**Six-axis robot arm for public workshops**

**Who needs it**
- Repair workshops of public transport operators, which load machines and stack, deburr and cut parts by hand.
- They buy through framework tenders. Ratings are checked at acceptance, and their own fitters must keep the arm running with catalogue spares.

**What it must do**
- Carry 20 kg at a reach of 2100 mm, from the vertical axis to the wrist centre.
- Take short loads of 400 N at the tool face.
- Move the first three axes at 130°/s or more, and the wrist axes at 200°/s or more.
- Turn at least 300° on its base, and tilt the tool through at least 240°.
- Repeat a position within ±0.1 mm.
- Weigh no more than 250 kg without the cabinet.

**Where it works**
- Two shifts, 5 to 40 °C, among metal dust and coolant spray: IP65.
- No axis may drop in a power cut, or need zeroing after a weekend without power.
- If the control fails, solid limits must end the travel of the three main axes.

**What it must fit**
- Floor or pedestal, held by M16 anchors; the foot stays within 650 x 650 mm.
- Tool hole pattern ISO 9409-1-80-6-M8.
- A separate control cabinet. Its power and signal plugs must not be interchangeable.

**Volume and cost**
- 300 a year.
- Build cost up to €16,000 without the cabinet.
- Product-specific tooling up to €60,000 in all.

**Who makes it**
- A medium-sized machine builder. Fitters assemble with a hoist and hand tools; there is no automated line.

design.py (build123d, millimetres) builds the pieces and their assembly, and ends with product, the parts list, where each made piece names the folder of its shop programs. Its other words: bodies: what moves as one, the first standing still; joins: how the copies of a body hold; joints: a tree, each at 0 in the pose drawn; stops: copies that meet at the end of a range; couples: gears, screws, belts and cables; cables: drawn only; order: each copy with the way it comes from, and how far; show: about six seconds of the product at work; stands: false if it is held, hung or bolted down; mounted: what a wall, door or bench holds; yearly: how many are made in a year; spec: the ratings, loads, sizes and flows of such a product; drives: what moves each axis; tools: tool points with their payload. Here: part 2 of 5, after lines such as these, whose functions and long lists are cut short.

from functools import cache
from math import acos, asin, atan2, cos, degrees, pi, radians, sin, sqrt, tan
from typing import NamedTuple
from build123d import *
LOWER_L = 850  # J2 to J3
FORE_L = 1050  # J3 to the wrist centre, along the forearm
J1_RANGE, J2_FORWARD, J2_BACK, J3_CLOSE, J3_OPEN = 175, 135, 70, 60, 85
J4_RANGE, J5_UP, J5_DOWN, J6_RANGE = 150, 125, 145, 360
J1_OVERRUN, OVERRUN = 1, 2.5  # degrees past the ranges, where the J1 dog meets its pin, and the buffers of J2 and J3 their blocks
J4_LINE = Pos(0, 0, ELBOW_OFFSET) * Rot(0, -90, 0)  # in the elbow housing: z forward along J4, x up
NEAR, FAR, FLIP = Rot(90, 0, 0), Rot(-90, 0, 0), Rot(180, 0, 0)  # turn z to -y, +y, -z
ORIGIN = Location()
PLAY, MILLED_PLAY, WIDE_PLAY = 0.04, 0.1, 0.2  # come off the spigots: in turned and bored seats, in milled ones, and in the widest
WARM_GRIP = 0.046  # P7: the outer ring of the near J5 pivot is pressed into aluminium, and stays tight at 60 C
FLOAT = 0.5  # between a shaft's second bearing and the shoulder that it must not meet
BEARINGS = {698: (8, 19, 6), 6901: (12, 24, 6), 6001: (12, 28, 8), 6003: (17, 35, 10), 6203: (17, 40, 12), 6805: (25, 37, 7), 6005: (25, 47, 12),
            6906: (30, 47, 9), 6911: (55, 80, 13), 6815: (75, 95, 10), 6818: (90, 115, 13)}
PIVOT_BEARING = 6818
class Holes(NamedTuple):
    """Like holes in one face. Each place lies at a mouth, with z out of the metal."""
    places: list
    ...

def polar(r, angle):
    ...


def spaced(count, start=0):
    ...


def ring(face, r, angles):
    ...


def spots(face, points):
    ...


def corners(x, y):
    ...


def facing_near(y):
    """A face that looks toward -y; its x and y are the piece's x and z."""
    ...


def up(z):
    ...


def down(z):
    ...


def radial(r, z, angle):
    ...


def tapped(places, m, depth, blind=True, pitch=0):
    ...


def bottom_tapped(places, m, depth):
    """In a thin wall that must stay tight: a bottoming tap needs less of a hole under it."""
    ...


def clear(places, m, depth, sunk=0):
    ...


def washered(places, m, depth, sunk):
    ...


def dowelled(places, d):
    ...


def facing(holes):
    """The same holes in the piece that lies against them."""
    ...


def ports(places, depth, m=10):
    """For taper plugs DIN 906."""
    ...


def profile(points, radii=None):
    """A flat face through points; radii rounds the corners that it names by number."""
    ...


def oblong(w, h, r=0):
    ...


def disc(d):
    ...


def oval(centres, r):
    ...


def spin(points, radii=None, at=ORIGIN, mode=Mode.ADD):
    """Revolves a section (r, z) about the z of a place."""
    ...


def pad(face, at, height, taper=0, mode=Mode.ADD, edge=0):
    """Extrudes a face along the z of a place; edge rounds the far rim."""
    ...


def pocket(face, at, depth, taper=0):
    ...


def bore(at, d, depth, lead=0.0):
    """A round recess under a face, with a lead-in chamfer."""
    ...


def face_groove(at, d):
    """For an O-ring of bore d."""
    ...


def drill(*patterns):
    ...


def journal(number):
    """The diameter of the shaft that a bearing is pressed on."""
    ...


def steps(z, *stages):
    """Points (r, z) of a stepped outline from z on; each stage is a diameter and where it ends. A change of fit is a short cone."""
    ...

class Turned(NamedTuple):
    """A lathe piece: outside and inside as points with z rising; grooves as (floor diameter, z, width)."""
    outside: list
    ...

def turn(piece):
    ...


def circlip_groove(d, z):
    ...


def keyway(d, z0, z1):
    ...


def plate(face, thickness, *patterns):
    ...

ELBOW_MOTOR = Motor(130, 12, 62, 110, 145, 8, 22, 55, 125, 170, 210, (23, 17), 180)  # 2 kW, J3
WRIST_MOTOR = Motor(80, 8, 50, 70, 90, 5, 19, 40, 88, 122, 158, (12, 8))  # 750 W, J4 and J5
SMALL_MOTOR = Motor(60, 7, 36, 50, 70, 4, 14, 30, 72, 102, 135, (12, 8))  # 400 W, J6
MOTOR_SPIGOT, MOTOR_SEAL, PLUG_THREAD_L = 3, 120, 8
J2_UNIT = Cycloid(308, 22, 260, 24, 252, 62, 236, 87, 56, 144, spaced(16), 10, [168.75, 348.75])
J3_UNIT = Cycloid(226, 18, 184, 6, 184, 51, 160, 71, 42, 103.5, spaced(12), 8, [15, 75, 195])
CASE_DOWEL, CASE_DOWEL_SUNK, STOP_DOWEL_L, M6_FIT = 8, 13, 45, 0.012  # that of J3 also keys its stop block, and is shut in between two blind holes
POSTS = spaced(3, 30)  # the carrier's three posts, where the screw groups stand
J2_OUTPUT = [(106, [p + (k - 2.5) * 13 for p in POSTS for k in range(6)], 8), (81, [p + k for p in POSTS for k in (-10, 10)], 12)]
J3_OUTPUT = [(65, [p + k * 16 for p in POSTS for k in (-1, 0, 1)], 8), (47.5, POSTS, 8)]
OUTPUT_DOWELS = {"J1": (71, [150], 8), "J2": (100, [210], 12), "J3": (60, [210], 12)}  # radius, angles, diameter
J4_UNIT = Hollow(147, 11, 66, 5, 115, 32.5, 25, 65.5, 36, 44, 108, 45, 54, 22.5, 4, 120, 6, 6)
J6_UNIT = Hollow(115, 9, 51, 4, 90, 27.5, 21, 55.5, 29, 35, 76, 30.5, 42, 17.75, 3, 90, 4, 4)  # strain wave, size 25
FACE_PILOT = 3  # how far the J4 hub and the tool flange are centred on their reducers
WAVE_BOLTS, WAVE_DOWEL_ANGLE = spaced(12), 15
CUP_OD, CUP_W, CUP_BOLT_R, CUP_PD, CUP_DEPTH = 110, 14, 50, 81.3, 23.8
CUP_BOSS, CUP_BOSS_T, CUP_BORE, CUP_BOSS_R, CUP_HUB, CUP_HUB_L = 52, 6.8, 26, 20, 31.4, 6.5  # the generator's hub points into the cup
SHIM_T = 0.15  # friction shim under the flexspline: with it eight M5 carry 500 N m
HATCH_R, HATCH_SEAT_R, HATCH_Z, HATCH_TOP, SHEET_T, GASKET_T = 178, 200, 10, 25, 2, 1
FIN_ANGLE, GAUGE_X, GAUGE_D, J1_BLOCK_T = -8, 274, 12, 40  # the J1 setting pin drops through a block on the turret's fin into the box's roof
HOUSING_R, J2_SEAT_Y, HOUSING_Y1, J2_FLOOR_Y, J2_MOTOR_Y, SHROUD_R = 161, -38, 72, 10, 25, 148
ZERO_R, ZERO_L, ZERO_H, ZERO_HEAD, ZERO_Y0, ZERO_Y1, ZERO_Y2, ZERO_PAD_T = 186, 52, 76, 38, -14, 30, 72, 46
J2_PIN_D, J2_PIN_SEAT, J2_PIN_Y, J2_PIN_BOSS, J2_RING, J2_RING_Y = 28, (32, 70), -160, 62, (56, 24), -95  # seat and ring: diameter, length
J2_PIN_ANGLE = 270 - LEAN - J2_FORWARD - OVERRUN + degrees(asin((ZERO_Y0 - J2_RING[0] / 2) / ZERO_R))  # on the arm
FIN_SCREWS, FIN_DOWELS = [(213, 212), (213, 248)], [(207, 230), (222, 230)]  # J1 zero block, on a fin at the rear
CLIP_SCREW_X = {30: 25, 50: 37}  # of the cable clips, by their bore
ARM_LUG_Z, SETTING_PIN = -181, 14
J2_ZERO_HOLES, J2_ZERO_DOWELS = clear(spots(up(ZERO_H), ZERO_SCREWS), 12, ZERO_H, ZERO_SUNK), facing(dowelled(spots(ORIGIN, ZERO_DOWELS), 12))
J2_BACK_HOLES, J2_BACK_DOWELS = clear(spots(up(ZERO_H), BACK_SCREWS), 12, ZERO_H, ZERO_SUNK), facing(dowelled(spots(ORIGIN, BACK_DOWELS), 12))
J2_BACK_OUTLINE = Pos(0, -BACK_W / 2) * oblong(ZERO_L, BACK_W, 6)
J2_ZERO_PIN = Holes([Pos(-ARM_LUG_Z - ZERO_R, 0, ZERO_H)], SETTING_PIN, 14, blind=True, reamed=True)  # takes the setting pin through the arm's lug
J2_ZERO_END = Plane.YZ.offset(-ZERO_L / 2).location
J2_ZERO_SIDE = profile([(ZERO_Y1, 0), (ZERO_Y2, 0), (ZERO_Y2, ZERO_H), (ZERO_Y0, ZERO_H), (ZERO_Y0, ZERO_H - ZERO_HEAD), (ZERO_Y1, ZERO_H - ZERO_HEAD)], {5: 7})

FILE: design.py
def make_j2_zero_block():
    with BuildPart() as block:
        pad(J2_ZERO_SIDE, J2_ZERO_END, ZERO_L)
        drill(J2_ZERO_HOLES, J2_ZERO_DOWELS, J2_ZERO_PIN)
    return block.part


def make_j2_stop_block():
    return plate(J2_BACK_OUTLINE, ZERO_H, J2_BACK_HOLES, J2_BACK_DOWELS)


J1_BLOCK_X0, J1_BLOCK_X1, J1_BLOCK_X2, J1_BLOCK_Z0, J1_BLOCK_Z1, J1_BLOCK_Z2 = 200, 250, 288, 200, 238, 268
J1_BLOCK_HOLES = clear(spots(up(J1_BLOCK_T), FIN_SCREWS), 8, J1_BLOCK_T, 9)
J1_BLOCK_DOWELS = facing(dowelled(spots(ORIGIN, FIN_DOWELS), 6))
J1_BLOCK_GAUGE = Holes([Pos(GAUGE_X, J1_BLOCK_Z1, J1_BLOCK_T / 2) * FAR], GAUGE_D, J1_BLOCK_Z1 - J1_BLOCK_Z0, reamed=True)  # takes the setting pin
J1_BLOCK_OUTLINE = profile([(J1_BLOCK_X0, J1_BLOCK_Z0), (J1_BLOCK_X2, J1_BLOCK_Z0), (J1_BLOCK_X2, J1_BLOCK_Z1), (J1_BLOCK_X1, J1_BLOCK_Z1),
                            (J1_BLOCK_X1, J1_BLOCK_Z2), (J1_BLOCK_X0, J1_BLOCK_Z2)], {3: 7})


def make_j1_zero_block():
    return plate(J1_BLOCK_OUTLINE, J1_BLOCK_T, J1_BLOCK_HOLES, J1_BLOCK_DOWELS, J1_BLOCK_GAUGE)


# ---------------------------------------------------------------- lower arm
HUB2_R, HUB3_R, ARM_PARTING, ARM_CREASE, ARM_WALL = 140, 110, -156, -243, 7
ARM_SIDE = [(135, 118), (225, 101), (330, 87), (430, 80), (520, 78), (620, 82), (712, 92)]  # z, half width
ARM_FACE = [(-150, -162), (-75, -177), (-20, -197), (40, -225), (120, -264), (211, -291), (410, -303), (614, -288), (713, -250), (780, -213), (850, -184), (910, -172), (975, -168)]  # z, y
ARM_BACK_Y, HUB2_Y, HUB3_Y, ARM_BEVEL = -176, -105, -133, 27
DISH_R, DISH_Y, DISH_PAD_Y = 131, -158, -166
SCOOP_Z, SCOOP_Y, SCOOP_PAD_Y = 712, -169, -176
SCOOP = [(SCOOP_Y, 98, 63, -104, 70), (-279, 102, 49, -150, 32)]  # round at its floor, a pear at its mouth: y, radius; the tail's half width, end and corners
ARM_PADS = [(211, -301), (611, -301)]  # z, top
ARM_EAR_X, ARM_LUG_Y = -140, -126
ARM_CABLE_Z, ARM_CABLE_D = (290, 580), 50
J2_FACE_Y = J2_SEAT_Y - J2_UNIT.face_z
J3_SEAT_Y = -67
J3_FACE_Y = J3_SEAT_Y - J3_UNIT.face_z
TOP = up(LOWER_L)
ARM_J2_HOLES = [washered(ring(facing_near(DISH_PAD_Y), r, angles), m, J2_FACE_Y - DISH_PAD_Y, m + 3) for r, angles, m in J2_OUTPUT]
ARM_J3_HOLES = [washered(ring(TOP * facing_near(SCOOP_PAD_Y), r, angles), m, J3_FACE_Y - SCOOP_PAD_Y, m + 2) for r, angles, m in J3_OUTPUT]
ARM_DOWELS = [facing(dowelled(ring(face, *OUTPUT_DOWELS[joint][:2]), OUTPUT_DOWELS[joint][2])) for joint, face in (("J2", facing_near(J2_FACE_Y)), ("J3", TOP * facing_near(J3_FACE_Y)))]
# An O-ring round the grease room of each hub keeps the grease from the screws, and a slanted drilling passes under it to the port
HUB_SEALS, ARM_PORT_R, WAY_D, WAY_SLANT = (130, 66), (82, 60), 7, 25
HUB_POCKETS = [(Pos(0, J2_FACE_Y, 0) * FAR, 57, 21), (TOP * Pos(0, J3_FACE_Y, 0) * FAR, 27, 17)]  # the reducer's seat; the room's radius and depth
ARM_PORTS = [tapped([face * Pos(0, r)], 10, 12, pitch=1) for face, r in zip((facing_near(DISH_PAD_Y), TOP * facing_near(SCOOP_PAD_Y)), ARM_PORT_R)]
ARM_WAYS = [Holes([port.places[0] * up(-port.drilled) * Rot(90 + WAY_SLANT, 0, 0) * up(length)], WAY_D, length, blind=True)
            for port, port_r, (_, r, _) in zip(ARM_PORTS, ARM_PORT_R, HUB_POCKETS) for length in [round((port_r - r + WAY_D / 2) / cos(radians(WAY_SLANT)))]]
ARM_PINS = Holes(spots(facing_near(ARM_PARTING), [(0, ARM_LUG_Z), (ARM_EAR_X, LOWER_L)]), SETTING_PIN, ARM_LUG_Y - ARM_PARTING, reamed=True)  # J2 is set 32 degrees back, J3 square
ELBOW_BLOCK_ANGLE, ELBOW_BLOCK_R, ELBOW_BLOCK = 204, 137, (26, 50, 46)  # the J3 zero block, which is also the closing stop
J3_STOP_ANGLES, J3_STOP_R, J3_STOP_H = (-24, 40), (94, 122), 43  # the opening stop, on the reducer's flange
J2_PIN_AT = Pos(0, J2_PIN_Y, 0) * Rot(0, -J2_PIN_ANGLE, 0) * Pos(ZERO_R, 0, 0) * FAR  # the mouth of its seat, in a pillar from wall to wall
J2_PIN_GRIP, J2_PIN_SPOT = 0.06, (46, 18)
J2_PIN = Turned([*steps(-J2_PIN_SEAT[1], (J2_PIN_SEAT[0] + J2_PIN_GRIP, 0)), *steps(J2_RING_Y - J2_RING[1] / 2 - J2_PIN_Y, (J2_PIN_D, J2_RING_Y + J2_RING[1] / 2 + 2 - J2_PIN_Y))], None, 1)
# Each J3 buffer is polyurethane on a steel plate that one screw holds. A crash at full speed (255 J with the motor's rotor)
# squeezes it to half its length at 19 kN, which bends its horn with 120 MPa and pulls the block's front screw with 11 kN
BUFFER, BUFFER_L, BUFFER_FLOOR, BUFFER_SCREW, HORN_DRAFT = (24, 42), 60, 4, (6, 16), 2


class Strike(NamedTuple):
    """A buffer on the flank of a horn that is cast on the arm's inner face. As it meets its stop block, its face lies
    offset from the radius at that angle, and looks the way side (+1 anticlockwise); its middle is at r and y."""
    angle: float
    offset: float
    side: int
    r: float
    y: float

    def corner(self, y, out, back=0):
        """A point of the horn at a level, out from the buffer's middle and back from the flank, as (x, z) from J3."""
        across = self.offset - self.side * (BUFFER_L + back + (y - self.y) * tan(radians(HORN_DRAFT)))
        return tuple(Vector(self.r + out, across).rotate(Axis.Z, self.angle))[:2]

    @property
    def top(self):
        return self.y + BUFFER[1] / 2 + 1

    @property
    def seat(self):
        flank = Pos(self.r, self.offset - self.side * BUFFER_L) * Rot(-self.side * (90 + HORN_DRAFT), 0, 0)
        return TOP * facing_near(self.y) * Rot(0, 0, self.angle) * flank


CLOSING = Strike(ELBOW_BLOCK_ANGLE + J3_CLOSE + OVERRUN, ELBOW_BLOCK[1] / 2, -1, ELBOW_BLOCK_R + 1, -93)
OPENING = Strike(J3_STOP_ANGLES[0] - J3_OPEN - OVERRUN, BUFFER_L / 2, 1, 106, -110)
# Root, knee and top of each horn. The closing one passes outside the stop block and spreads under its buffer; the opening one passes inside the zero block
HORNS = {CLOSING: [(ARM_BACK_Y + 10, [(-21, -52), (31, -52), (31, 14), (-21, 20)]), (-118, [(-18, 0), (27, 0), (27, 31), (-18, 31)]), (CLOSING.top, [(-16, 0), (18, 0), (18, 22), (-16, 22)])],
         OPENING: [(J3_FACE_Y - 4, [(-23, 0), (13, 0), (-2, 34), (-46, 46)]), (-121, [(-14, 0), (12, 0), (-1, 30), (-30, 33)]), (OPENING.top, [(-13, 0), (10, 0), (4, 15), (-18, 14)])]}
BUFFER_TAPS = tapped([CLOSING.seat, OPENING.seat], BUFFER_SCREW[0], BUFFER_SCREW[1] - BUFFER_FLOOR + 2)


def horns():
    for strike, levels in HORNS.items():
        loft([TOP * facing_near(y) * profile([strike.corner(y, *point) for point in points]) for y, points in levels], ruled=True)


def make_j2_stop():
    with BuildPart() as pin:
        turn(J2_PIN)
    return pin.part


def arm_outline(y, inset):
    """The arm seen along its axes: two hubs and a waist."""
    low, high = (HUB2_R - inset, 12), (HUB3_R - inset, -9)
    start, end = polar(*low), Vector(0, LOWER_L) + polar(*high)
    with BuildLine(mode=Mode.PRIVATE) as line:
        for s in (1, -1):
            Spline((s * start[0], start[1]), *[(s * (half - inset), z) for z, half in ARM_SIDE], (s * end.X, end.Y),
                   tangents=[(-s * sin(radians(a)), cos(radians(a))) for _, a in (low, high)])
        ThreePointArc(start, (0, -low[0]), (-start[0], start[1]))
        ThreePointArc(end, (0, LOWER_L + high[0]), (-end.X, end.Y))
    return facing_near(y) * line.wire()


def arm_slab(levels, inset=0):
    return Solid.make_loft([arm_outline(y, inset + step) for y, step in levels], ruled=True)


def arm_bow(inset=0):
    """The arm seen from the front: it bows outward, clear of the forearm."""
    face, back = [(y + inset, z) for z, y in ARM_FACE], ARM_BACK_Y - inset
    with BuildSketch(Plane.YZ, mode=Mode.PRIVATE) as side:
        with BuildLine():
            Spline(*face)
            Polyline(face[-1], (HUB3_Y - inset, face[-1][1]), (HUB3_Y - inset, 775))
            Spline((HUB3_Y - inset, 775), (back, 620), tangents=[(0, -1), (0, -1)])
            Line((back, 620), (back, 250))
            Spline((back, 250), (HUB2_Y - inset, 55), tangents=[(0, -1), (0, -1)])
            Polyline((HUB2_Y - inset, 55), (HUB2_Y - inset, face[0][1]), face[0])
        make_face()
    return Solid.extrude(Pos(-200, 0, 0) * side.sketch.face(), (400, 0, 0))


def kidney():
    """The pad under each group of screws at the shoulder."""
    with BuildSketch(mode=Mode.PRIVATE) as sketch:
        with BuildLine():
            ThreePointArc(polar(123, -41), (123, 0), polar(123, 41))
            ThreePointArc((50, -46), (62, 0), (50, 46))
            for side in (1, -1):
                Polyline(polar(123, side * 41), (62, side * 62), (50, side * 46))
        make_face()
        fillet(sketch.vertices(), 9)
    return sketch.face() if sketch.face().normal_at().Z > 0 else -sketch.face()


def pear(r, half, end, corner):
    x, z = polar(r, -22)
    with BuildSketch(mode=Mode.PRIVATE) as sketch:
        with BuildLine():
            ThreePointArc((x, z), (0, r), (-x, z))
            FilletPolyline((x, z), (half, end), (-half, end), (-x, z), radius=corner)
        make_face()
    return sketch.face() if sketch.face().normal_at().Z > 0 else -sketch.face()


ARM_LEVELS = [(-100, 7), (ARM_PARTING, 0), (ARM_CREASE + 5, 1.6), (ARM_CREASE - 5, 4), (-306, ARM_BEVEL)]  # y, inset: draft, then the bevel


@cache
def arm_body():
    with BuildPart() as body:
        add(arm_slab(ARM_LEVELS))
        add(arm_bow(), mode=Mode.INTERSECT)
        spin([(0, 0), (DISH_R, 0), (DISH_R + 3, 130), (0, 130)], {1: 6}, at=facing_near(DISH_Y), mode=Mode.SUBTRACT)
        loft([TOP * facing_near(y) * pear(*sizes) for y, *sizes in SCOOP], ruled=True, mode=Mode.SUBTRACT)
        for post in POSTS:
            pad(kidney(), facing_near(DISH_Y + 1) * Rot(0, 0, post), DISH_Y + 1 - DISH_PAD_Y, 6)
            shield = [(32, 0), (48, -28), (72, -33), (82, 0), (72, 33), (48, 28)]
            pad(profile(shield, dict.fromkeys(range(6), 8)), TOP * facing_near(SCOOP_Y + 1) * Rot(0, 0, post), SCOOP_Y + 1 - SCOOP_PAD_Y, 6)
        for port in ARM_PORTS:
            pad(disc(26), port.places[0] * up(-9), 9, 6)
        for z, top in ARM_PADS:
            pad(oblong(76, 36, 14), facing_near(top + 24) * Pos(0, z), 24, 4, edge=3)
        lug = profile([(-36, -129), (-19, ARM_LUG_Z - 21), (19, ARM_LUG_Z - 21), (36, -129), (0, -135)], {1: 20, 2: 20})
        ear = profile([(-100, LOWER_L + 32), (ARM_EAR_X - 24, LOWER_L + 16), (ARM_EAR_X - 24, LOWER_L - 16), (-100, LOWER_L - 32)], {1: 9, 2: 9})
        for tab in (lug, ear):
            pad(tab, facing_near(ARM_LUG_Y), ARM_LUG_Y - ARM_PARTING, -2)
        pad(disc(J2_PIN_BOSS + 4), J2_PIN_AT * up(-24), 27, 3)
        horns()
    return body.part


@cache
def arm_room():
    with BuildPart() as room:
        add(arm_slab([(-140, 1), *ARM_LEVELS[2:]], ARM_WALL))
        add(arm_bow(ARM_WALL), mode=Mode.INTERSECT)
        pad(oblong(300, 300), Pos(0, ARM_CREASE, 60), SCOOP_Z - 74, mode=Mode.INTERSECT)
        pad(disc(2 * (DISH_R + 3 + ARM_WALL)), facing_near(-100), 220, mode=Mode.SUBTRACT)
        spin([(0, -130), (J2_PIN_BOSS / 2 - 13, -130), (J2_PIN_BOSS / 2, -30), (J2_PIN_BOSS / 2, 20), (0, 20)], at=J2_PIN_AT, mode=Mode.SUBTRACT)
        pad(oblong(24, 50), J2_PIN_AT * Pos(0, J2_PIN_BOSS / 2, -130), 160, mode=Mode.SUBTRACT)  # ties the pillar to the dish
    return room.part


def hub_pockets():
    for seat, r, depth in HUB_POCKETS:
        spin([(0, 25), (r + 4, 25), (r, -depth), (0, -depth)], {2: 6}, at=seat, mode=Mode.SUBTRACT)


def make_lower_arm():
    with BuildPart() as arm:
        add(arm_body())
        add(arm_room(), mode=Mode.SUBTRACT)
        hub_pockets()
        bore(Pos(0, HUB2_Y, 0) * FAR, J2_UNIT.carrier, HUB2_Y - J2_FACE_Y, 1)
        bore(TOP * Pos(0, HUB3_Y, 0) * FAR, J3_UNIT.carrier, HUB3_Y - J3_FACE_Y, 1)
        for z in ARM_CABLE_Z:
            bore(Pos(0, ARM_BACK_Y, z) * FAR, ARM_CABLE_D, ARM_WALL + 2)
        for (seat, _, _), d in zip(HUB_POCKETS, HUB_SEALS):
            face_groove(seat, d)
        bore(J2_PIN_AT * up(J2_PIN_SPOT[1]), *J2_PIN_SPOT)
        bore(J2_PIN_AT, *J2_PIN_SEAT, 1)
        drill(*ARM_J2_HOLES, *ARM_J3_HOLES, *ARM_DOWELS, *ARM_PORTS, *ARM_WAYS, ARM_PINS, BUFFER_TAPS)
    return arm.part


# ---------------------------------------------------------------- elbow housing
ELBOW_HALF, ELBOW_FRONT, ELBOW_TOP, ELBOW_BOTTOM, ELBOW_WALL = 92, -194, 273, 60, 8
MOTOR_U, COLLAR_U, BOSS_R, COLLAR_PILOT, COLLAR_SCREW_R = 100, 203, 88, 124, 78  # u: forward of J3
J3_RING_R, J3_RING_Y, J3_BOSS_R, J3_MOTOR_Y, WALL_X = 118, -48, 97, -46, -MOTOR_U - 2
BELT_C, BELT_ANGLE, J6_BELT_C, MOTOR_SLIDE = 65, 40, 45, 1  # the upper motors and the J6 motor from J4; each has room round its pilot
MOTOR_PADS = [(50, 160, 78), (-J6_BELT_C, 60, 60)]  # above J4, width, height
BLOCK_RECESS, BLOCK_SEAT_T, BLOCK_SCREWS, HORN_WAY_R = (42, 60, 11), 30, [(0, -15), (0, 15)], 124  # the arm's inner horn passes within that radius
# Behind the ring a web and a gusset, square to each other, take the forearm's side loads from the box's floor
ELBOW_WEB, ELBOW_WEB_Y = [(-188, 64), (-156, 14), (-136, -34), (-116, -76), (-70, -84), (-70, 64)], -28
GUSSET, GUSSET_X, GUSSET_T = [(-40, 64), (88, 64), (88, 54), (6, 22), (-30, -52), (-40, -52)], -104, 14
SADDLE_WEB, SADDLE_WEB_Y = [(-104, 50), (-104, 138), (-30, 138), (-12, 118), (0, 50)], -41  # between the near wall and the top of the ring
CHEEK = [(-80, ELBOW_TOP), (-78, 232), (-66, 192), (-45, 158), (-12, 126), (14, 112)]  # the side walls' rear edge
SLOT_X, SLOT_Z, SLOT_RECESS, SLOT = -141, 158, (64, 108), (22, 92)
ELBOW_PADS = [(-156, 30, 96), (-113, 26, 110)]  # x, length, width
ELBOW_PLINTH = (-132, 84, 132)  # x, length, width: the low step that both pads stand on
HATCH_AT, HATCH_PAD, HATCH_WINDOW, HATCH_H = (-149, 166), (90, 156), (1, 56, 112), 4  # the way to the belts, in the far wall
ELBOW_CLIP = Pos(0, J3_MOTOR_Y, 0) * FAR * Rot(0, 0, 90) * Pos(92, 0) * Rot(0, 0, 180) * Pos(-CLIP_SCREW_X[30], 0)

J3_SEAT = facing_near(J3_SEAT_Y)
J3_MOTOR = Pos(0, J3_MOTOR_Y, 0) * FAR
J3_ZERO = J3_SEAT * Rot(0, 0, ELBOW_BLOCK_ANGLE) * Pos(ELBOW_BLOCK_R, 0)
J4_MOTOR, J5_MOTOR = (Pos(*polar(BELT_C, side * BELT_ANGLE), MOTOR_U) * Rot(0, 0, 90) for side in (1, -1))  # on the J4 line
J6_MOTOR = Pos(-J6_BELT_C, 0, MOTOR_U)
MOTOR_WAYS = [(J4_LINE * at * FLIP, m.pilot + 2 * MOTOR_SLIDE) for m, at in ((WRIST_MOTOR, J4_MOTOR), (WRIST_MOTOR, J5_MOTOR), (SMALL_MOTOR, J6_MOTOR))]
J3_CASE_TAPS = tapped(ring(J3_SEAT, J3_UNIT.bolt_r, J3_UNIT.bolts), 8, 18)
ELBOW_CLAMP_PORTS = ports(spots(J4_LINE * down(-WALL_X), [(-4, -45), (-4, 45)]), 9, 8)  # hold the casting on the mill, and are plugged after
J3_DOWEL = Holes(ring(J3_SEAT, J3_UNIT.bolt_r, J3_UNIT.dowels[:1]), CASE_DOWEL, CASE_DOWEL_SUNK + 1, blind=True, reamed=True)
J3_MOTOR_TAPS = tapped(ELBOW_MOTOR.screws(J3_MOTOR), 8, 14, blind=False)
J3_ZERO_TAPS = tapped(spots(J3_ZERO, BLOCK_SCREWS), 8, 20)
J3_ZERO_DOWEL = dowelled([J3_ZERO], 12)
COLLAR_TAPS = tapped(ring(J4_LINE * up(COLLAR_U), COLLAR_SCREW_R, spaced(12, 15)), 5, 11)
WRIST_MOTOR_TAPS = tapped([p for at in (J4_MOTOR, J5_MOTOR) for p in WRIST_MOTOR.screws(J4_LINE * at * FLIP)], 5, 11, blind=False)
J6_MOTOR_TAPS = tapped(SMALL_MOTOR.screws(J4_LINE * J6_MOTOR * FLIP), 4, 11, blind=False)
SLOT_FACE, SLOT_WALL = facing_near(3 - ELBOW_HALF) * Pos(SLOT_X, SLOT_Z), 8  # closed by a rubber plug
SLOT_TAPS = bottom_tapped(spots(SLOT_FACE, corners(24, 46) + [(-24, 0), (24, 0)]), 4, 4)
BELT_HATCH = Pos(HATCH_AT[0], ELBOW_HALF + HATCH_H, HATCH_AT[1]) * FAR
BELT_WINDOW = Pos(HATCH_WINDOW[0], 0) * oblong(*HATCH_WINDOW[1:], 26)

BELT_SCREWS = [(x, y) for x in (-40, 40) for y in (-66, -22, 22, 66)] + [(0, -72), (0, 72)]
BELT_TAPS = tapped(spots(BELT_HATCH, BELT_SCREWS), 4, 8.5)
ELBOW_PIN = Holes([facing_near(-106) * Pos(ARM_EAR_X, 0)], SETTING_PIN, 20, blind=True, reamed=True)  # in line with the arm's ear when J3 is square
ELBOW_CLIP_TAP = bottom_tapped([ELBOW_CLIP * Pos(CLIP_SCREW_X[30], 0)], 6, 9.5)  # ends short of the J3 grease room
ELBOW_CHANNEL, ELBOW_PORT_R = (30, 12, 3), 80  # leads the grease from behind the reducer to the port: length, width, depth
ELBOW_CHANNEL_AT = J3_SEAT * Pos(ELBOW_CHANNEL[0] / 2 - ELBOW_PORT_R, 0, -J3_UNIT.spigot_l - 1)
ELBOW_PORT = ports(ring(J3_MOTOR, ELBOW_PORT_R, [180]), 14 - ELBOW_CHANNEL[2])


@cache
def elbow_body(stock=0):
    front, top, half = ELBOW_FRONT, ELBOW_TOP, ELBOW_HALF
    with BuildPart() as body:
        with BuildSketch(mode=Mode.PRIVATE) as side:
            with BuildLine():
                Spline(*CHEEK)
                FilletPolyline(CHEEK[0], (front, top), (front, ELBOW_BOTTOM + 12), (-160, 14), (-112, -28), radius=26)
                Polyline((-112, -28), (0, 0), CHEEK[-1])
            make_face()
        extrude(facing_near(half) * side.face(), 2 * half, dir=(0, -1, 0))
        rims = [e for e in body.edges() if abs(abs(e.center().Y) - half) < 0.1 and (e.center().X < -150 or e.center().Z > top - 1)]
        fillet(rims, 9)
        # between the side walls: the room for the motors; under the box: only the web to the J3 ring
        pad(oblong(2 * (half - ELBOW_WALL), 200, 6), Pos(WALL_X, 0, top - ELBOW_WALL - 100) * Rot(0, 90, 0) * Rot(0, 0, 90), 200, mode=Mode.SUBTRACT)
        pad(profile([(WALL_X, 172), (40, 172), (40, -40), (-200, -40), (-200, ELBOW_BOTTOM), (WALL_X, ELBOW_BOTTOM)]), facing_near(half + 1), half + 1 - J3_RING_Y, mode=Mode.SUBTRACT)
        for x, width, height in MOTOR_PADS:
            pad(oblong(height, width, 11), J4_LINE * Pos(x, 0, -WALL_X) * FLIP, -WALL_X - MOTOR_U + stock)
        pad(profile(SADDLE_WEB), facing_near(SADDLE_WEB_Y), half - 4 + SADDLE_WEB_Y)
        pad(profile([SADDLE_WEB[2], CHEEK[-2], polar(J3_RING_R - 1, 72), (0, 60), (-60, 60)], {1: 90}), facing_near(J3_RING_Y), J3_RING_Y - J3_SEAT_Y)  # blends the near wall into the ring
        pad(profile(ELBOW_WEB, {2: 60, 3: 20}), facing_near(ELBOW_WEB_Y), ELBOW_WEB_Y - J3_SEAT_Y - 7)
        pad(profile(GUSSET, {3: 90}), Plane.YZ.offset(GUSSET_X - GUSSET_T).location, GUSSET_T)
        bore(J3_MOTOR * up(half), 2 * J3_BOSS_R + 1, half - stock)
        spin([(0, -front - 10), (BOSS_R + 3, -front - 10), (BOSS_R + 3, -front - 1), (BOSS_R - 4, -front + 1), (BOSS_R - 4, COLLAR_U + stock), (0, COLLAR_U + stock)], {3: 8}, at=J4_LINE)
        pad(disc(2 * J3_RING_R), facing_near(J3_RING_Y), J3_RING_Y - J3_SEAT_Y + stock)
        pad(disc(2 * J3_BOSS_R), J3_MOTOR * down(stock), 6 + stock)
        seat = Pos(-4, -6) * oblong(36, ELBOW_BLOCK[1] + 16, 6)
        pad(seat, J3_ZERO * up(-BLOCK_SEAT_T), BLOCK_SEAT_T)
        pad(seat & oblong(*BLOCK_RECESS), J3_ZERO * up(-1), 1 + stock)
        pad(profile([(-110, 14), (-150, 24), (-172, 8), (-168, -12), (-146, -26), (-110, -24)], {1: 8, 2: 6, 3: 6, 4: 8}), facing_near(-60), 46)
        pad(profile([(-104, 62), (-134, 74), (-112, 104), (-84, 92)], {1: 4, 2: 4}), facing_near(-80), 26)
        pad(oblong(*ELBOW_PLINTH[1:], 10), Pos(ELBOW_PLINTH[0], 0, top - 3), 5, 10)
        pad(oblong(*HATCH_PAD, 9), BELT_HATCH * up(-HATCH_H - 10), HATCH_H + 10 + stock)
        for x, length, width in ELBOW_PADS:
            pad(oblong(length, width, 8), Pos(x, 0, top - 3), 8, 5, edge=2)
        pocket(oblong(*SLOT_RECESS, 4), facing_near(-half) * Pos(SLOT_X, SLOT_Z), 3)
        bore(facing_near(-110), 2 * J3_RING_R + 2, 110 + J3_SEAT_Y - stock)
        bore(facing_near(-110), 2 * HORN_WAY_R, 110 + J3_SEAT_Y - J3_UNIT.flange + 2)
        pocket(oblong(60, 60), facing_near(-half) * Pos(CHEEK[-2][0] + 30, CHEEK[-2][1]), half + J3_SEAT_Y - stock)  # blunts the near wall's tip
        pad(oblong(*BLOCK_RECESS), J3_ZERO * up(stock), 50, mode=Mode.SUBTRACT)
    return body.part


@cache
def elbow_room(stock=0):
    """The dry belt chamber."""
    x0, x1, z0, z1 = ELBOW_FRONT + ELBOW_WALL, -MOTOR_U - 11, ELBOW_BOTTOM + 12, ELBOW_TOP - ELBOW_WALL
    with BuildPart() as room:
        pad(profile([(x0, z0), (x1, z0), (x1, z1), (x0, z1)], {0: 6, 1: 6, 2: 4, 3: 10}), facing_near(ELBOW_HALF - 11), 2 * (ELBOW_HALF - 11))
        pad(oblong(*SLOT, 2), facing_near(-70) * Pos(SLOT_X, SLOT_Z), ELBOW_HALF - 70)
        pad(BELT_WINDOW, BELT_HATCH * up(-HATCH_H - 22), HATCH_H + 23 + stock)
        pad(disc(COLLAR_PILOT - 2 * stock), J4_LINE * up(170), COLLAR_U - 169 + stock)
    return room.part


def elbow_bores(stock=0):
    bore(J3_SEAT * up(stock), J3_UNIT.spigot - 2 * stock, J3_UNIT.spigot_l + 1, 0 if stock else 0.5)
    bore(J3_MOTOR * up(stock), ELBOW_MOTOR.pilot - 2 * stock, 24, 0 if stock else 0.5)
    for place, d in MOTOR_WAYS:
        bore(place * up(stock), d - 2 * stock, 12 + stock, 0 if stock else 0.5)


def make_elbow_housing():
    with BuildPart() as elbow:
        add(elbow_body())
        add(elbow_room(), mode=Mode.SUBTRACT)
        elbow_bores()
        bore(J4_LINE * up(COLLAR_U), COLLAR_PILOT, 1, 0.5)
        face_groove(J3_MOTOR, MOTOR_SEAL)
        pocket(oval(ELBOW_CHANNEL[0], ELBOW_CHANNEL[1] / 2), ELBOW_CHANNEL_AT, ELBOW_CHANNEL[2])
        drill(J3_CASE_TAPS, J3_DOWEL, J3_MOTOR_TAPS, J3_ZERO_TAPS, J3_ZERO_DOWEL, COLLAR_TAPS, WRIST_MOTOR_TAPS, J6_MOTOR_TAPS, SLOT_TAPS, BELT_TAPS,
              ELBOW_PIN, ELBOW_CLIP_TAP, ELBOW_PORT, ELBOW_CLAMP_PORTS)
    return elbow.part


J3_ZERO_HOLES = clear(spots(up(ELBOW_BLOCK[2]), BLOCK_SCREWS), 8, ELBOW_BLOCK[2], 9)
J3_ZERO_PIN = dowelled([Location(FLIP)], 12)


def make_j3_zero_block():
    return plate(oblong(*ELBOW_BLOCK[:2]), ELBOW_BLOCK[2], J3_ZERO_HOLES, J3_ZERO_PIN)


def sector(radii, angles):
    with BuildSketch(mode=Mode.PRIVATE) as sketch:
        with BuildLine():
            for r in radii:
                CenterArc((0, 0), r, angles[0], angles[1] - angles[0])
            for angle in angles:
                Line(*[polar(r, angle) for r in radii])
        make_face()
    return sketch.face() if sketch.face().normal_at().Z > 0 else -sketch.face()


J3_STOP_FACE = Rot(0, 0, J3_STOP_ANGLES[0]) * oblong(4 * J3_STOP_R[1], 2 * OPENING.offset)  # square to its buffer
J3_STOP_OUTLINE = ((sector(J3_STOP_R, J3_STOP_ANGLES) - J3_STOP_FACE) & (Pos(*polar(10, -50)) * disc(2 * J3_STOP_R[1] - 20))).face()
J3_STOP_HOLES = clear(ring(up(J3_STOP_H), J3_UNIT.bolt_r, J3_UNIT.bolts[:2]), 8, J3_STOP_H, 12)  # two of the case's screws hold it
J3_STOP_DOWEL = facing(Holes(ring(ORIGIN, J3_UNIT.bolt_r, J3_UNIT.dowels[:1]), CASE_DOWEL, STOP_DOWEL_L - CASE_DOWEL_SUNK - J3_UNIT.flange + 1, blind=True, reamed=True))


def make_j3_stop_block():
    return plate(J3_STOP_OUTLINE, J3_STOP_H, J3_STOP_HOLES, J3_STOP_DOWEL)


def make_belt_cover():
    return plate(oblong(*HATCH_PAD, 9), SHEET_T, clear(spots(up(SHEET_T), BELT_SCREWS), 4, SHEET_T))


def make_belt_gasket():
    return plate(oblong(*HATCH_PAD, 9) - BELT_WINDOW, GASKET_T, clear(spots(up(GASKET_T), BELT_SCREWS), 4, GASKET_T))


# ---------------------------------------------------------------- J4 and the forearm (z = u)
COLLAR_D, COLLAR_U1, J4_SEAT_U = 166, 250, 232
BELL_D, BELL_U0, BELL_U1, HUB_D, HUB_U = 142, 251, 298, 133, 285
J4_FACE_U = J4_SEAT_U + J4_UNIT.face_z
TUBE_SCREW_R, HUB_BEARING_U = 61, 275
FORE_OUTLINE = [(55.5, BELL_U1), (55.5, 311), (50.5, 313), (50, 358), (46, 362), (46, 686), (34.5, 746), (41, 752), (41, 770)]  # r, u
FORE_INSIDE = [(43, HUB_U - 1), (43, 350), (40, 364), (40, 684), (28, 744), (17.5, 790)]
FORE_PADS, FORE_PAD_X = (425, 638), 50
BLOCK_U0, BLOCK_U1, BLOCK_HALF, BLOCK_SCREW = 768, 782, 54, 41
SPIGOT_D, SPIGOT_U, FRONT_BEARING_U = 60, 837, 820
FORE_SEAL = (28, 40, 7)  # keeps the mitre gears' grease out of the tube
FORE_SEAL_U = FRONT_BEARING_U - FORE_SEAL[2] - 1
NOTCH_W, NOTCH_DEPTH, NOTCH_ANGLE = 6, 2, 90  # with J4 at zero a setting key drops through the notches of collar and bell
# The hub is centred by its pilot and clocked by a diamond pin. The pin is pressed into the hub up to its shoulder, with its lands
# across the radius; its head slides into the reducer's pin hole and leaves the distance from the axis free
DIAMOND_SHANK, DIAMOND_SHANK_L, DIAMOND_GRIP = 4, 6, 0.02  # p6 in H7
DIAMOND_HEAD_L, DIAMOND_PLAY, DIAMOND_LAND, DIAMOND_FLANK_ANGLE = 7, 0.02, 1, 30
DIAMOND_LEAD, DIAMOND_LEAD_ANGLE = 4, 15
CROSS_C = 170  # cross shafts behind J5
APEX_U = FORE_L - CROSS_C

COLLAR = Turned(steps(COLLAR_U - 5, (COLLAR_PILOT - MILLED_PLAY, COLLAR_U), (COLLAR_D, COLLAR_U1)), steps(COLLAR_U - 5, (J4_UNIT.body, J4_SEAT_U), (J4_UNIT.od + 1, COLLAR_U1)))
COLLAR_HOLES = clear(ring(up(COLLAR_U1), COLLAR_SCREW_R, spaced(12, 15)), 5, COLLAR_U1 - COLLAR_U)
COLLAR_UNIT_TAPS = tapped(ring(up(J4_SEAT_U), J4_UNIT.bolt_r, WAVE_BOLTS), 5, 11)
COLLAR_NOTCH = Rot(0, 0, NOTCH_ANGLE) * Pos(COLLAR_SCREW_R, 0, COLLAR_U1)
NOTCH = oval(12, NOTCH_W / 2)


def make_j4_collar():
    with BuildPart() as collar:
        turn(COLLAR)
        pocket(NOTCH, COLLAR_NOTCH, NOTCH_DEPTH)
        drill(COLLAR_HOLES, COLLAR_UNIT_TAPS)
    return collar.part


J4_HUB = Turned(steps(J4_FACE_U - FACE_PILOT, (116, HUB_U - 14), (HUB_D - 1.5 * PLAY, HUB_U)),
                steps(J4_FACE_U - FACE_PILOT, (J4_UNIT.face_d + PLAY, J4_FACE_U), (50, J4_FACE_U + 3), (33, HUB_BEARING_U - 2 * FLOAT), (BEARINGS[6805][1], HUB_U)))  # the bearing slides as the forearm warms
HUB_HOLES = clear(ring(up(HUB_U), J4_UNIT.face_r, WAVE_BOLTS), J4_UNIT.face_screw, HUB_U - J4_FACE_U, 9)
HUB_TAPS = tapped(ring(up(HUB_U), TUBE_SCREW_R, spaced(12, 15)), 5, 14, blind=False)
DIAMOND_AT = Rot(0, 0, WAVE_DOWEL_ANGLE) * Pos(J4_UNIT.face_r, 0) * down(J4_FACE_U)  # x along the radius
HUB_DOWELS = Holes([DIAMOND_AT], DIAMOND_SHANK, DIAMOND_SHANK_L + 1, blind=True, reamed=True), dowelled(ring(up(HUB_U), TUBE_SCREW_R, [0]), 6)  # to the reducer, to the bell


def make_j4_hub():
    with BuildPart() as hub:
        turn(J4_HUB)
        drill(HUB_HOLES, HUB_TAPS, *HUB_DOWELS)
    return hub.part


BELL_HOLES = clear(ring(up(BELL_U1), TUBE_SCREW_R, spaced(12, 15)), 5, BELL_U1 - HUB_U)
BELL_TAP = tapped([radial(BELL_D / 2, 259, 252)], 4, 5, blind=False)  # leak test
BLOCK_HOLES = clear(spots(down(BLOCK_U0), corners(BLOCK_SCREW, BLOCK_SCREW)), 8, BLOCK_U1 - BLOCK_U0)
BLOCK_DOWEL = dowelled([Pos(BLOCK_SCREW, 0, BLOCK_U1)], 6)
BELL_NOTCH = radial(BELL_D / 2, BELL_U0 - NOTCH_W / 2, NOTCH_ANGLE)
FRONT_CLIP_U = FRONT_BEARING_U + BEARINGS[6005][2]


def block_outline():
    h = BLOCK_HALF  # square, with draft from both middle planes
    return profile([(h + 1, 0), (h, h), (0, h + 1), (-h, h), (-h - 1, 0), (-h, -h), (0, -h - 1), (h, -h)], dict.fromkeys((1, 3, 5, 7), 8))


@cache
def forearm_body(stock=0):
    lean = bool(stock)
    with BuildPart() as body:
        spin([(0, BELL_U0 - stock - 2 * lean), (BELL_D / 2 + stock, BELL_U0 - stock), (BELL_D / 2 + stock, BELL_U1 + stock), (FORE_OUTLINE[0][0], BELL_U1 + stock + lean), *FORE_OUTLINE[1:],
              (SPIGOT_D / 2 + stock - PLAY / 2, BLOCK_U1 - 6), (SPIGOT_D / 2 + stock - PLAY / 2, SPIGOT_U + stock), (0, SPIGOT_U + stock + lean)])
        ends = [(x, BLOCK_U1 + stock * k) for x, k in ((60, 0.5), (0, 1), (-60, 0.5))] + [(x, BLOCK_U0 - stock * k) for x, k in ((-60, 0.5), (0, 1), (60, 0.5))]
        add(Solid.extrude(up(BLOCK_U0 - 5) * block_outline(), (0, 0, 24)) & Solid.extrude(facing_near(60) * profile(ends), (0, -120, 0)))
        for u in FORE_PADS:
            pad(oblong(20, 54, 7), Pos(30, 0, u) * Rot(0, 90, 0), FORE_PAD_X - 30, 3, edge=2)
    return body.part


def forearm_room(stock=0):
    seat = BEARINGS[6005][1] / 2 - stock
    return [(0, BELL_U0 - 8), (HUB_D / 2 - stock, BELL_U0 - 8), (HUB_D / 2 - stock, HUB_U - stock), (FORE_INSIDE[0][0], HUB_U - stock), *FORE_INSIDE[1:],
            (FORE_INSIDE[-1][0], FRONT_BEARING_U + stock), (seat, FRONT_BEARING_U + stock), (seat, SPIGOT_U + 8), (0, SPIGOT_U + 8)]


def make_forearm_tube():
    d, z, width = circlip_groove(47, FRONT_CLIP_U)
    with BuildPart() as tube:
        add(forearm_body())
        spin(forearm_room(), mode=Mode.SUBTRACT)
        bore(down(BELL_U0), HUB_D, 1, 0.5)
        bore(up(SPIGOT_U), BEARINGS[6005][1], 1, 0.5)
        bore(up(FRONT_BEARING_U), FORE_SEAL[1], FRONT_BEARING_U - FORE_SEAL_U, 0.5)
        pad(disc(d), up(z), width, mode=Mode.SUBTRACT)
        pocket(NOTCH, BELL_NOTCH, (BELL_D - HUB_D) / 2 + 0.5)
        drill(BELL_HOLES, facing(HUB_DOWELS[1]), BELL_TAP, BLOCK_HOLES, BLOCK_DOWEL)
    return tube.part


# ---------------------------------------------------------------- wrist (t: distance from the middle plane, along J5)
FORK_R, FORK_OVAL, FORK_T, FORK_GAP_T, FORK_BOSS_T = 70, 150, 100, 67, 56
POCKET_R, POCKET_T, DEEP_T = 58, 88, 74  # belt rooms
COVER_H, COVER_RIM, COVER_TOP_R, COVER_WALL, COVER_SCREW_R, COVER_SCREW_PITCH = 21, 5, 57, 3.5, 64, 114
TILT_R, TILT_T, NOSE_R, NOSE_Z, J6_SEAT_Z, NOSE_RING_Z = 63, 54, 65, 141, 131, 163
THROAT = NOSE_R + 1.5  # from the nose's axis at either end of its swing
CARTRIDGE_D, CARTRIDGE_FLANGE, CARTRIDGE_SCREW_R, MOUNT_T = 52, 72, 31, 44
CUP_BOSS_FACE_T, SLEEVE_D, SLEEVE_OD, SLEEVE_T, BIG_BEARING_T, FAR_BEARING_T, TRUNNION_T = 47, 92, 115, 3, 31.5, 70, 48
NEAR_SEAL, FAR_SEAL, FAR_SEAL_T = (90, 115, 9), (55, 72, 8), 59  # close the two gaps between tilt housing and fork
GEAR_ROOM, GEAR_WALL, GEAR_T = 59, 5, 21  # cored round each large mitre gear, which it clears by 4 mm; from GEAR_T outward the throat bulges over it, beside the round nose
CROSS_SEAL, CAP_SEAL = (15, 24, 7), (12, 22, 5)  # keep the grease from the belts
WRIST_PIN, J5_PIN_R = 6, 48  # the J5 setting pin goes through the far arm into the tilt housing
CUP_T, SHIM_SEAT_T = CUP_BOSS_FACE_T + CUP_DEPTH, CUP_BOSS_FACE_T - SHIM_T
BELT_RUNS = [NEAR * Rot(0, 0, -90), FAR * Rot(0, 0, 90)]  # x from J5 to the cross shaft
IDLER_Y, IDLER_THROW = 29.5, 3  # each belt's idler, on an eccentric in the middle of its travel
IDLER = Pos(CROSS_C / 2, IDLER_Y)
CROSS = up(-CROSS_C)
FORK_REAR = BLOCK_U1 - FORE_L
OVAL = Pos(0, 0, -FORK_OVAL / 2)
COVER_SCREWS = [(0, s * (FORK_OVAL / 2 + COVER_SCREW_R)) for s in (1, -1)] + corners(COVER_SCREW_R, COVER_SCREW_PITCH / 2)
FORK_COVER_TAPS = [tapped(spots(OVAL * side * up(FORK_T), COVER_SCREWS), 4, 9.5) for side in (NEAR, FAR)]
FORK_CARTRIDGE_TAPS = [tapped(ring(CROSS * side * up(POCKET_T), CARTRIDGE_SCREW_R, spaced(4, 45)), 4, 9) for side in (NEAR, FAR)]
FORK_CUP_TAPS = tapped(ring(NEAR * up(CUP_T - SLEEVE_T), CUP_BOLT_R, WAVE_BOLTS), 5, CUP_T - SLEEVE_T - FORK_BOSS_T, blind=False)
FORK_BLOCK_TAPS = tapped(spots(down(FORK_REAR), corners(BLOCK_SCREW, BLOCK_SCREW)), 8, 18)
FORK_DOWEL = facing(dowelled([Pos(BLOCK_SCREW, 0, FORK_REAR)], 6))
FORK_PORT = ports([Pos(66, 0, -139) * Rot(0, 90, 0)], 13)
FORK_OUTLET = tapped([radial(BLOCK_HALF + 1, -207.5, 180)], 8, 10, pitch=1)  # for the old grease
FORK_OUTLET_WAY = Holes(FORK_OUTLET.places, 7, BLOCK_HALF + 3 - CARTRIDGE_D / 2)
FORK_PIN = Holes([up(J5_PIN_R) * FAR * up(POCKET_T)], WRIST_PIN, POCKET_T - FORK_BOSS_T, reamed=True)
FORK_PIN_PLUG = tapped(FORK_PIN.places, 8, 10, pitch=1)
FORK_IDLER_TAPS = [tapped([run * IDLER * Pos(IDLER_THROW, 0, POCKET_T)], 6, 12) for run in BELT_RUNS]
# A crossed roller bearing locates the tilt housing without play: a nut clamps its inner ring on the trunnion, and a ring of screws its outer ring in the fork
ROLLER_BEARING, ROLLER_PITCH, ROLLER_D = (50, 80, 13), 64.3, 4.9
FAR_NUT_T, RETAINER_GAP = FAR_BEARING_T + ROLLER_BEARING[2], 0.25
FORK_RETAINER_TAPS = tapped(ring(FAR * up(POCKET_T), 47, spaced(8, 22.5)), 4, 10)


def fork_oval(r):
    return Rot(0, 0, 90) * oval(FORK_OVAL, r)


def throat(inset=0):
    """Points (x, z) where the two limits of the nose's swing leave the fork, and where they cross."""
    a, b, gap = radians(180 - J5_UP), radians(180 - J5_DOWN), THROAT + inset
    s = (gap / cos(a) + gap / cos(b)) / (tan(a) + tan(b))
    return [(90, -(90 + gap / cos(a)) / tan(a)), (s * tan(a) - gap / cos(a), -s), (-90, -(90 + gap / cos(b)) / tan(b))]


@cache
def fork_gap():
    """Between the arms, where the nose swings."""
    with BuildPart() as gap:
        pad(profile([(90, 90), *throat(), (-90, 90)], {2: 26}), facing_near(FORK_GAP_T), 2 * FORK_GAP_T)
        for side in (NEAR, FAR):
            spin([(0, FORK_BOSS_T), (FORK_R - 5, FORK_BOSS_T), (FORK_R - 1, FORK_GAP_T + 1), (0, FORK_GAP_T + 1)], at=side, mode=Mode.SUBTRACT)
            spin([(0, 0), (GEAR_ROOM / 2 - 2, 0), *steps(GEAR_T, (GEAR_ROOM + 2 * GEAR_WALL, FORK_GAP_T + 1)), (0, FORK_GAP_T + 1)], at=CROSS * side, mode=Mode.SUBTRACT)
        pad(disc(20), FORK_PORT.places[0], 12)
    return gap.part


@cache
def fork_body(stock=0):
    with BuildPart() as body:
        for side in (NEAR, FAR):
            pad(fork_oval(FORK_R + 2), OVAL * side, FORK_T + stock, degrees(atan2(2, FORK_T)))
        pad(block_outline(), up(FORK_REAR - stock), 70 + stock)
        for side in (NEAR, FAR):
            pad(fork_oval(POCKET_R), OVAL * side * up(POCKET_T + stock), 20, -2 * bool(stock), Mode.SUBTRACT)
            pad(oblong(96, 62, 14), up(-97) * side * up(DEEP_T), 20, -3, Mode.SUBTRACT)
        for tap in FORK_IDLER_TAPS:
            pad(disc(30), tap.places[0] * up(DEEP_T - POCKET_T), POCKET_T - DEEP_T + stock)
    return body.part


@cache
def fork_room():
    """Grease chamber of the mitre gears."""
    with BuildPart() as room:
        pad(profile([(-26, -206), (-26, -163), (4, -120), (38, -118), (56, -128), (56, -166), (42, -195), (26, -206)], {2: 10, 3: 10, 4: 8, 5: 20}), facing_near(40), 80)
        spin([(0, -40), *steps(-40, (CARTRIDGE_D + 1, GEAR_T - 7)), *steps(GEAR_T, (GEAR_ROOM, 40)), (0, 40)], at=CROSS * NEAR)
        pad(disc(GEAR_ROOM), CROSS * down(-12), 24)
        pad(disc(CARTRIDGE_D + 2), up(FORK_REAR - 5), -CROSS_C - FORK_REAR - 9)
    return room.part


def fork_bores(stock=0):
    lead = 0 if stock else 0.5
    bore(NEAR * up(POCKET_T + stock), SLEEVE_OD - 2 * stock, POCKET_T - CUP_T + SLEEVE_T)
    bore(NEAR * up(CUP_T - SLEEVE_T + stock), SLEEVE_D - 2 * stock, CUP_T - SLEEVE_T - FORK_BOSS_T + 1 + stock, lead)
    bore(FAR * up(POCKET_T + stock), ROLLER_BEARING[1] - 2 * stock, POCKET_T - FAR_BEARING_T, lead)
    bore(FAR * up(FAR_BEARING_T + stock), FAR_SEAL[1] - 2 * stock, FAR_BEARING_T - FORK_BOSS_T + 1 + stock, lead)
    for side in (NEAR, FAR):
        bore(CROSS * side * up(POCKET_T + stock), CARTRIDGE_D - 2 * stock, POCKET_T + stock - 39, lead)


def make_wrist_fork():
    with BuildPart() as fork:
        add(fork_body())
        add([fork_gap(), fork_room()], mode=Mode.SUBTRACT)
        fork_bores()
        bore(down(FORK_REAR), SPIGOT_D, SPIGOT_U + 1 - BLOCK_U1, 0.5)
        drill(*FORK_COVER_TAPS, *FORK_CARTRIDGE_TAPS, *FORK_IDLER_TAPS, FORK_CUP_TAPS, FORK_RETAINER_TAPS, FORK_BLOCK_TAPS, FORK_DOWEL, FORK_PORT, FORK_OUTLET, FORK_OUTLET_WAY, FORK_PIN, FORK_PIN_PLUG)
    return fork.part


COVER_HOLES = clear(spots(up(COVER_H), COVER_SCREWS), 4, COVER_H, COVER_H - COVER_RIM - 2)


def cover_body(stock=0, hollow=True):
    with BuildPart() as body:
        loft([up(-stock) * fork_oval(FORK_R + 0.05 * stock), up(COVER_RIM) * fork_oval(FORK_R - 0.3), up(COVER_H - 4) * fork_oval(COVER_TOP_R + 4),
              up(COVER_H - 3.5) * fork_oval(COVER_TOP_R + 1), up(COVER_H) * fork_oval(COVER_TOP_R)], ruled=True)
        if hollow:
            pad(fork_oval(POCKET_R - 5), down(COVER_H - COVER_WALL), COVER_H + stock, -15, Mode.SUBTRACT)
    return body.part


@cache
def make_wrist_cover():
    with BuildPart() as cover:
        add(cover_body())
        drill(COVER_HOLES)
    return cover.part


@cache
def make_cover_gasket():
    return plate(fork_oval(FORK_R) - fork_oval(POCKET_R), GASKET_T, clear(spots(up(GASKET_T), COVER_SCREWS), 4, GASKET_T))


TILT_FLAT_R, TRUNNION_FLANGE, TRUNNION_PILOT, TRUNNION_SCREW_R, NOSE_BEARING_Z = 73, 71, 40, 31.5, 46
TILT_SEAT = BEARINGS[PIVOT_BEARING][1] - WARM_GRIP
TILT_CUP_TAPS = tapped(ring(NEAR * up(SHIM_SEAT_T), CUP_BOSS_R, spaced(8)), 5, 12)
TILT_TRUNNION_TAPS = tapped(ring(FAR * up(TRUNNION_T), TRUNNION_SCREW_R, spaced(6)), 4, 8)
TILT_UNIT_TAPS = tapped(ring(up(J6_SEAT_Z), J6_UNIT.bolt_r, WAVE_BOLTS), 4, 10)
TILT_PORTS = [ports([at], 13) for at in (down(-TILT_R), radial(TILT_R, 0, 180))]  # grease in and out
TILT_PIN = Holes([up(J5_PIN_R) * FAR * up(TILT_T)], WRIST_PIN, 8, blind=True, reamed=True)


@cache
def tilt_body(stock=0):
    with BuildPart() as body:
        lean = 1.5 * bool(stock)
        pad(disc(2 * TILT_R), facing_near(TILT_T + 2 * stock), 2 * (TILT_T + 2 * stock))
        if stock:
            roof = [(TILT_R + 1, TILT_T + stock), (0, TILT_T + stock + lean), (-TILT_R - 1, TILT_T + stock)]
            pad(profile(roof + [(-x, -y) for x, y in roof]), up(-TILT_R - 1), 2 * TILT_R + 2, mode=Mode.INTERSECT)
        spin([(0, 0), (TILT_T - 2, 0), (NOSE_R, 62), (NOSE_R, NOSE_Z + stock + lean), (0, NOSE_Z + stock + lean)], {2: 60})
        if stock:
            for side in (1, -1):
                pad(profile([(0, lean), (side * NOSE_R * 1.1, 0), (side * NOSE_R * 1.1, 5), (0, 5)]), facing_near(NOSE_R + 1) * Pos(0, NOSE_Z + stock), 2 * NOSE_R + 2, mode=Mode.SUBTRACT)
        else:
            for side in (NEAR, FAR):
                pad(disc(2 * TILT_FLAT_R), side * up(TILT_T), 20, mode=Mode.SUBTRACT)
    return body.part


@cache
def tilt_room(stock=0):
    with BuildPart() as room:
        pad(disc(2 * (TILT_R - 11)), facing_near(34), 34 + BIG_BEARING_T - 8, edge=6)
        pad(oblong(200, 200), up(NOSE_BEARING_Z - 4), 40, mode=Mode.SUBTRACT)
        spin([(0, 60), (24, 60), (J6_UNIT.body / 2 - 3, 92), (J6_UNIT.body / 2 - 3, NOSE_Z + stock + 3), (0, NOSE_Z + stock + 3)], {1: 6})
    return room.part


def make_tilt_housing():
    od = TILT_SEAT
    with BuildPart() as tilt:
        add(tilt_body())
        add(tilt_room(), mode=Mode.SUBTRACT)
        spin([(0, TILT_T), (od / 2 + 0.5, TILT_T), (od / 2, TILT_T - 0.5), (od / 2, BIG_BEARING_T), (od / 2 - 4, BIG_BEARING_T), (od / 2 - 4, BIG_BEARING_T - 1),
              (CUP_BOSS / 2, BIG_BEARING_T - 1), (CUP_BOSS / 2, SHIM_SEAT_T), (CUP_BORE / 2, SHIM_SEAT_T), (CUP_BORE / 2, SHIM_SEAT_T - 4), (0, SHIM_SEAT_T - 4)],
             at=NEAR, mode=Mode.SUBTRACT)
        bore(FAR * up(TILT_T), TRUNNION_FLANGE + 1, TILT_T - TRUNNION_T)
        bore(FAR * up(TRUNNION_T), TRUNNION_PILOT, 20, 0.5)
        bore(up(NOSE_Z), J6_UNIT.od + 0.6, NOSE_Z - J6_SEAT_Z)
        bore(up(J6_SEAT_Z), J6_UNIT.body, J6_UNIT.depth + 1.5, 0.5)
        bore(up(61), BEARINGS[6003][1], 61 - NOSE_BEARING_Z + FLOAT)
        bore(up(61), 32.6, 22)
        drill(TILT_CUP_TAPS, TILT_TRUNNION_TAPS, TILT_UNIT_TAPS, *TILT_PORTS, TILT_PIN)
    return tilt.part


# ---------------------------------------------------------------- belts and pulleys, HTD 5M
BELT_PITCH, BELT_LAND, BELT_BACK = 5, 0.57, 1.17
TOOTH_R, TOOTH_H, TOOTH_ROOT = 1.49, 2.06, 0.43  # of the belt
GAP_R, GAP_DEPTH, GAP_FLANK, GAP_TIP = 1.6, 2.2, 6, 0.5  # of the pulleys: a round floor, flanks that open by 6 degrees, rounded tips
BELT_TEETH, BELT_W, SMALL_TEETH, SMALL_BELT_W = 36, 12, 24, 9  # the peak torque pulls these belts with 190 N, and the small one of J6 with 130 N
J5_TEETH_U, J4_TEETH_U, TEETH_W, RIM_T, RIM_D = 149, 171.5, 13, 1.5, 62
PULLEY_HUB_U, PULLEY_HUB_D, PULLEY_SCREW_U, J5_PULLEY_U1 = 99, 29, 116, 164
J6_TEETH_U, SMALL_TEETH_W, SMALL_RIM_D, SMALL_HUB_U, SMALL_HUB_D, SMALL_SCREW_U, J6_SCREW_U, J6_PULLEY_U1 = 119, 11, 42, 104, 26, 111, 138, 144
J6_TEETH_U1, J4_INPUT_U = J6_TEETH_U + SMALL_TEETH_W, J4_SEAT_U + J4_UNIT.input_z
CROSS_T0, CROSS_BEARING_T, PULLEY_T0, PULLEY_T1 = 22, 90, 98, 115
PULLEY_T = (PULLEY_T0 + PULLEY_T1) / 2
SET_ANGLES, SET_THREAD_L = (135, 225), 8  # two set screws clamp each keyed pulley
CARRIER_T, CARRIER_U1 = 6, 146  # a carrier on each upper motor has a bearing beside the belt, which takes its pull
CARRIER_U0, CARRIER_BEARING_U = MOTOR_U - CARRIER_T, CARRIER_U1 - BEARINGS[6906][2]


def pitch_radius(teeth):
    return teeth * BELT_PITCH / (2 * pi)


def pulley_d(teeth):
    return round(2 * (pitch_radius(teeth) - BELT_LAND), 1)


class Pulley(NamedTuple):
    """Each has one rim. A belt is laid on its first pulley, and the second, whose rim is on the other side, slides into it."""
    blank: Turned
    teeth: int
    z0: float
    z1: float
    key: int = 0
    holes: tuple = ()

    def gap(self, inset=0):
        """Half a gap that lies on +x, or the path inset from it: the floor, both ends of the flank, the top of the tip."""
        r = pulley_d(self.teeth) / 2
        floor, way, across = Vector(r - GAP_DEPTH + GAP_R, 0), Vector(polar(1, GAP_FLANK)), Vector(polar(1, GAP_FLANK + 90))
        tip = floor + across * (GAP_R + GAP_TIP)
        tip += way * (sqrt((r - GAP_TIP) ** 2 - tip.dot(across) ** 2) - tip.dot(way))
        return floor - (GAP_R - inset, 0), floor + across * (GAP_R - inset), tip - across * (GAP_TIP + inset), tip.normalized() * (r + inset)

    @property
    def ends(self):
        return self.blank.outside[0][1], self.blank.outside[-1][1]


def mirrored(point):
    return Vector(point.X, -point.Y)

def pulley(p):
    floor, *half = p.gap()
    with BuildSketch(mode=Mode.PRIVATE) as gap:
        with BuildLine():
            ThreePointArc(half[0], floor, mirrored(half[0]))
            for root, neck, top in (half, map(mirrored, half)):
                Line(root, neck)
                TangentArc(neck, top, tangent=neck - root)
                Line(top, (top.X + 2, 0))
        make_face()
    with BuildPart() as part:
        turn(p.blank)
        cutter = Solid.extrude(up(p.z0) * gap.face(), (0, 0, p.z1 - p.z0))
        add([Rot(0, 0, a) * cutter for a in spaced(p.teeth, 180 / p.teeth)], mode=Mode.SUBTRACT)
        if p.key:
            keyway(p.key, *p.ends)
        drill(*p.holes)
    return part.part


def hub_taps(hub, shaft, z, m):
    return tapped([radial(hub / 2, z, a) for a in SET_ANGLES], m, (hub - shaft) / 2 + 0.5, blind=False)


def sunk_taps(shaft, z):
    """Reached through the floor of a gap, by a hole that leaves the teeth whole."""
    rim, hub = pulley_d(BELT_TEETH), shaft + 2 * SET_THREAD_L
    return Holes([radial(rim / 2, z, a) for a in SET_ANGLES], 3.1, (rim - hub) / 2, blind=True), hub_taps(hub, shaft, z, 3)


def motor_pulley(u):
    end, seat = u + TEETH_W, journal(6906)
    blank = Turned(steps(PULLEY_HUB_U, (PULLEY_HUB_D, CARRIER_BEARING_U - 1), (seat, CARRIER_U1), (round(seat) + 4, u - RIM_T), (RIM_D, u), (pulley_d(BELT_TEETH), end)),
                   steps(PULLEY_HUB_U, (WRIST_MOTOR.shaft, end)), 0.3)
    return Pulley(blank, BELT_TEETH, u, end, WRIST_MOTOR.shaft, (hub_taps(PULLEY_HUB_D, WRIST_MOTOR.shaft, PULLEY_SCREW_U, 5),))


J4_MOTOR_PULLEY, J5_MOTOR_PULLEY = motor_pulley(J4_TEETH_U), motor_pulley(J5_TEETH_U)
J4_PULLEY_HOLES = clear(ring(down(J4_TEETH_U), J4_UNIT.input_r, spaced(6)), 4, J4_INPUT_U - J4_TEETH_U)
J4_PULLEY = Pulley(Turned(steps(J4_TEETH_U, (pulley_d(BELT_TEETH), J4_TEETH_U + TEETH_W), (RIM_D, J4_INPUT_U + 3)),
                          steps(J4_TEETH_U, (32, J4_INPUT_U), (J4_UNIT.input_d, J4_INPUT_U + 3)), 0.3), BELT_TEETH, J4_TEETH_U, J4_TEETH_U + TEETH_W, holes=(J4_PULLEY_HOLES,))
J5_SCREW_U = J5_TEETH_U + TEETH_W / 2
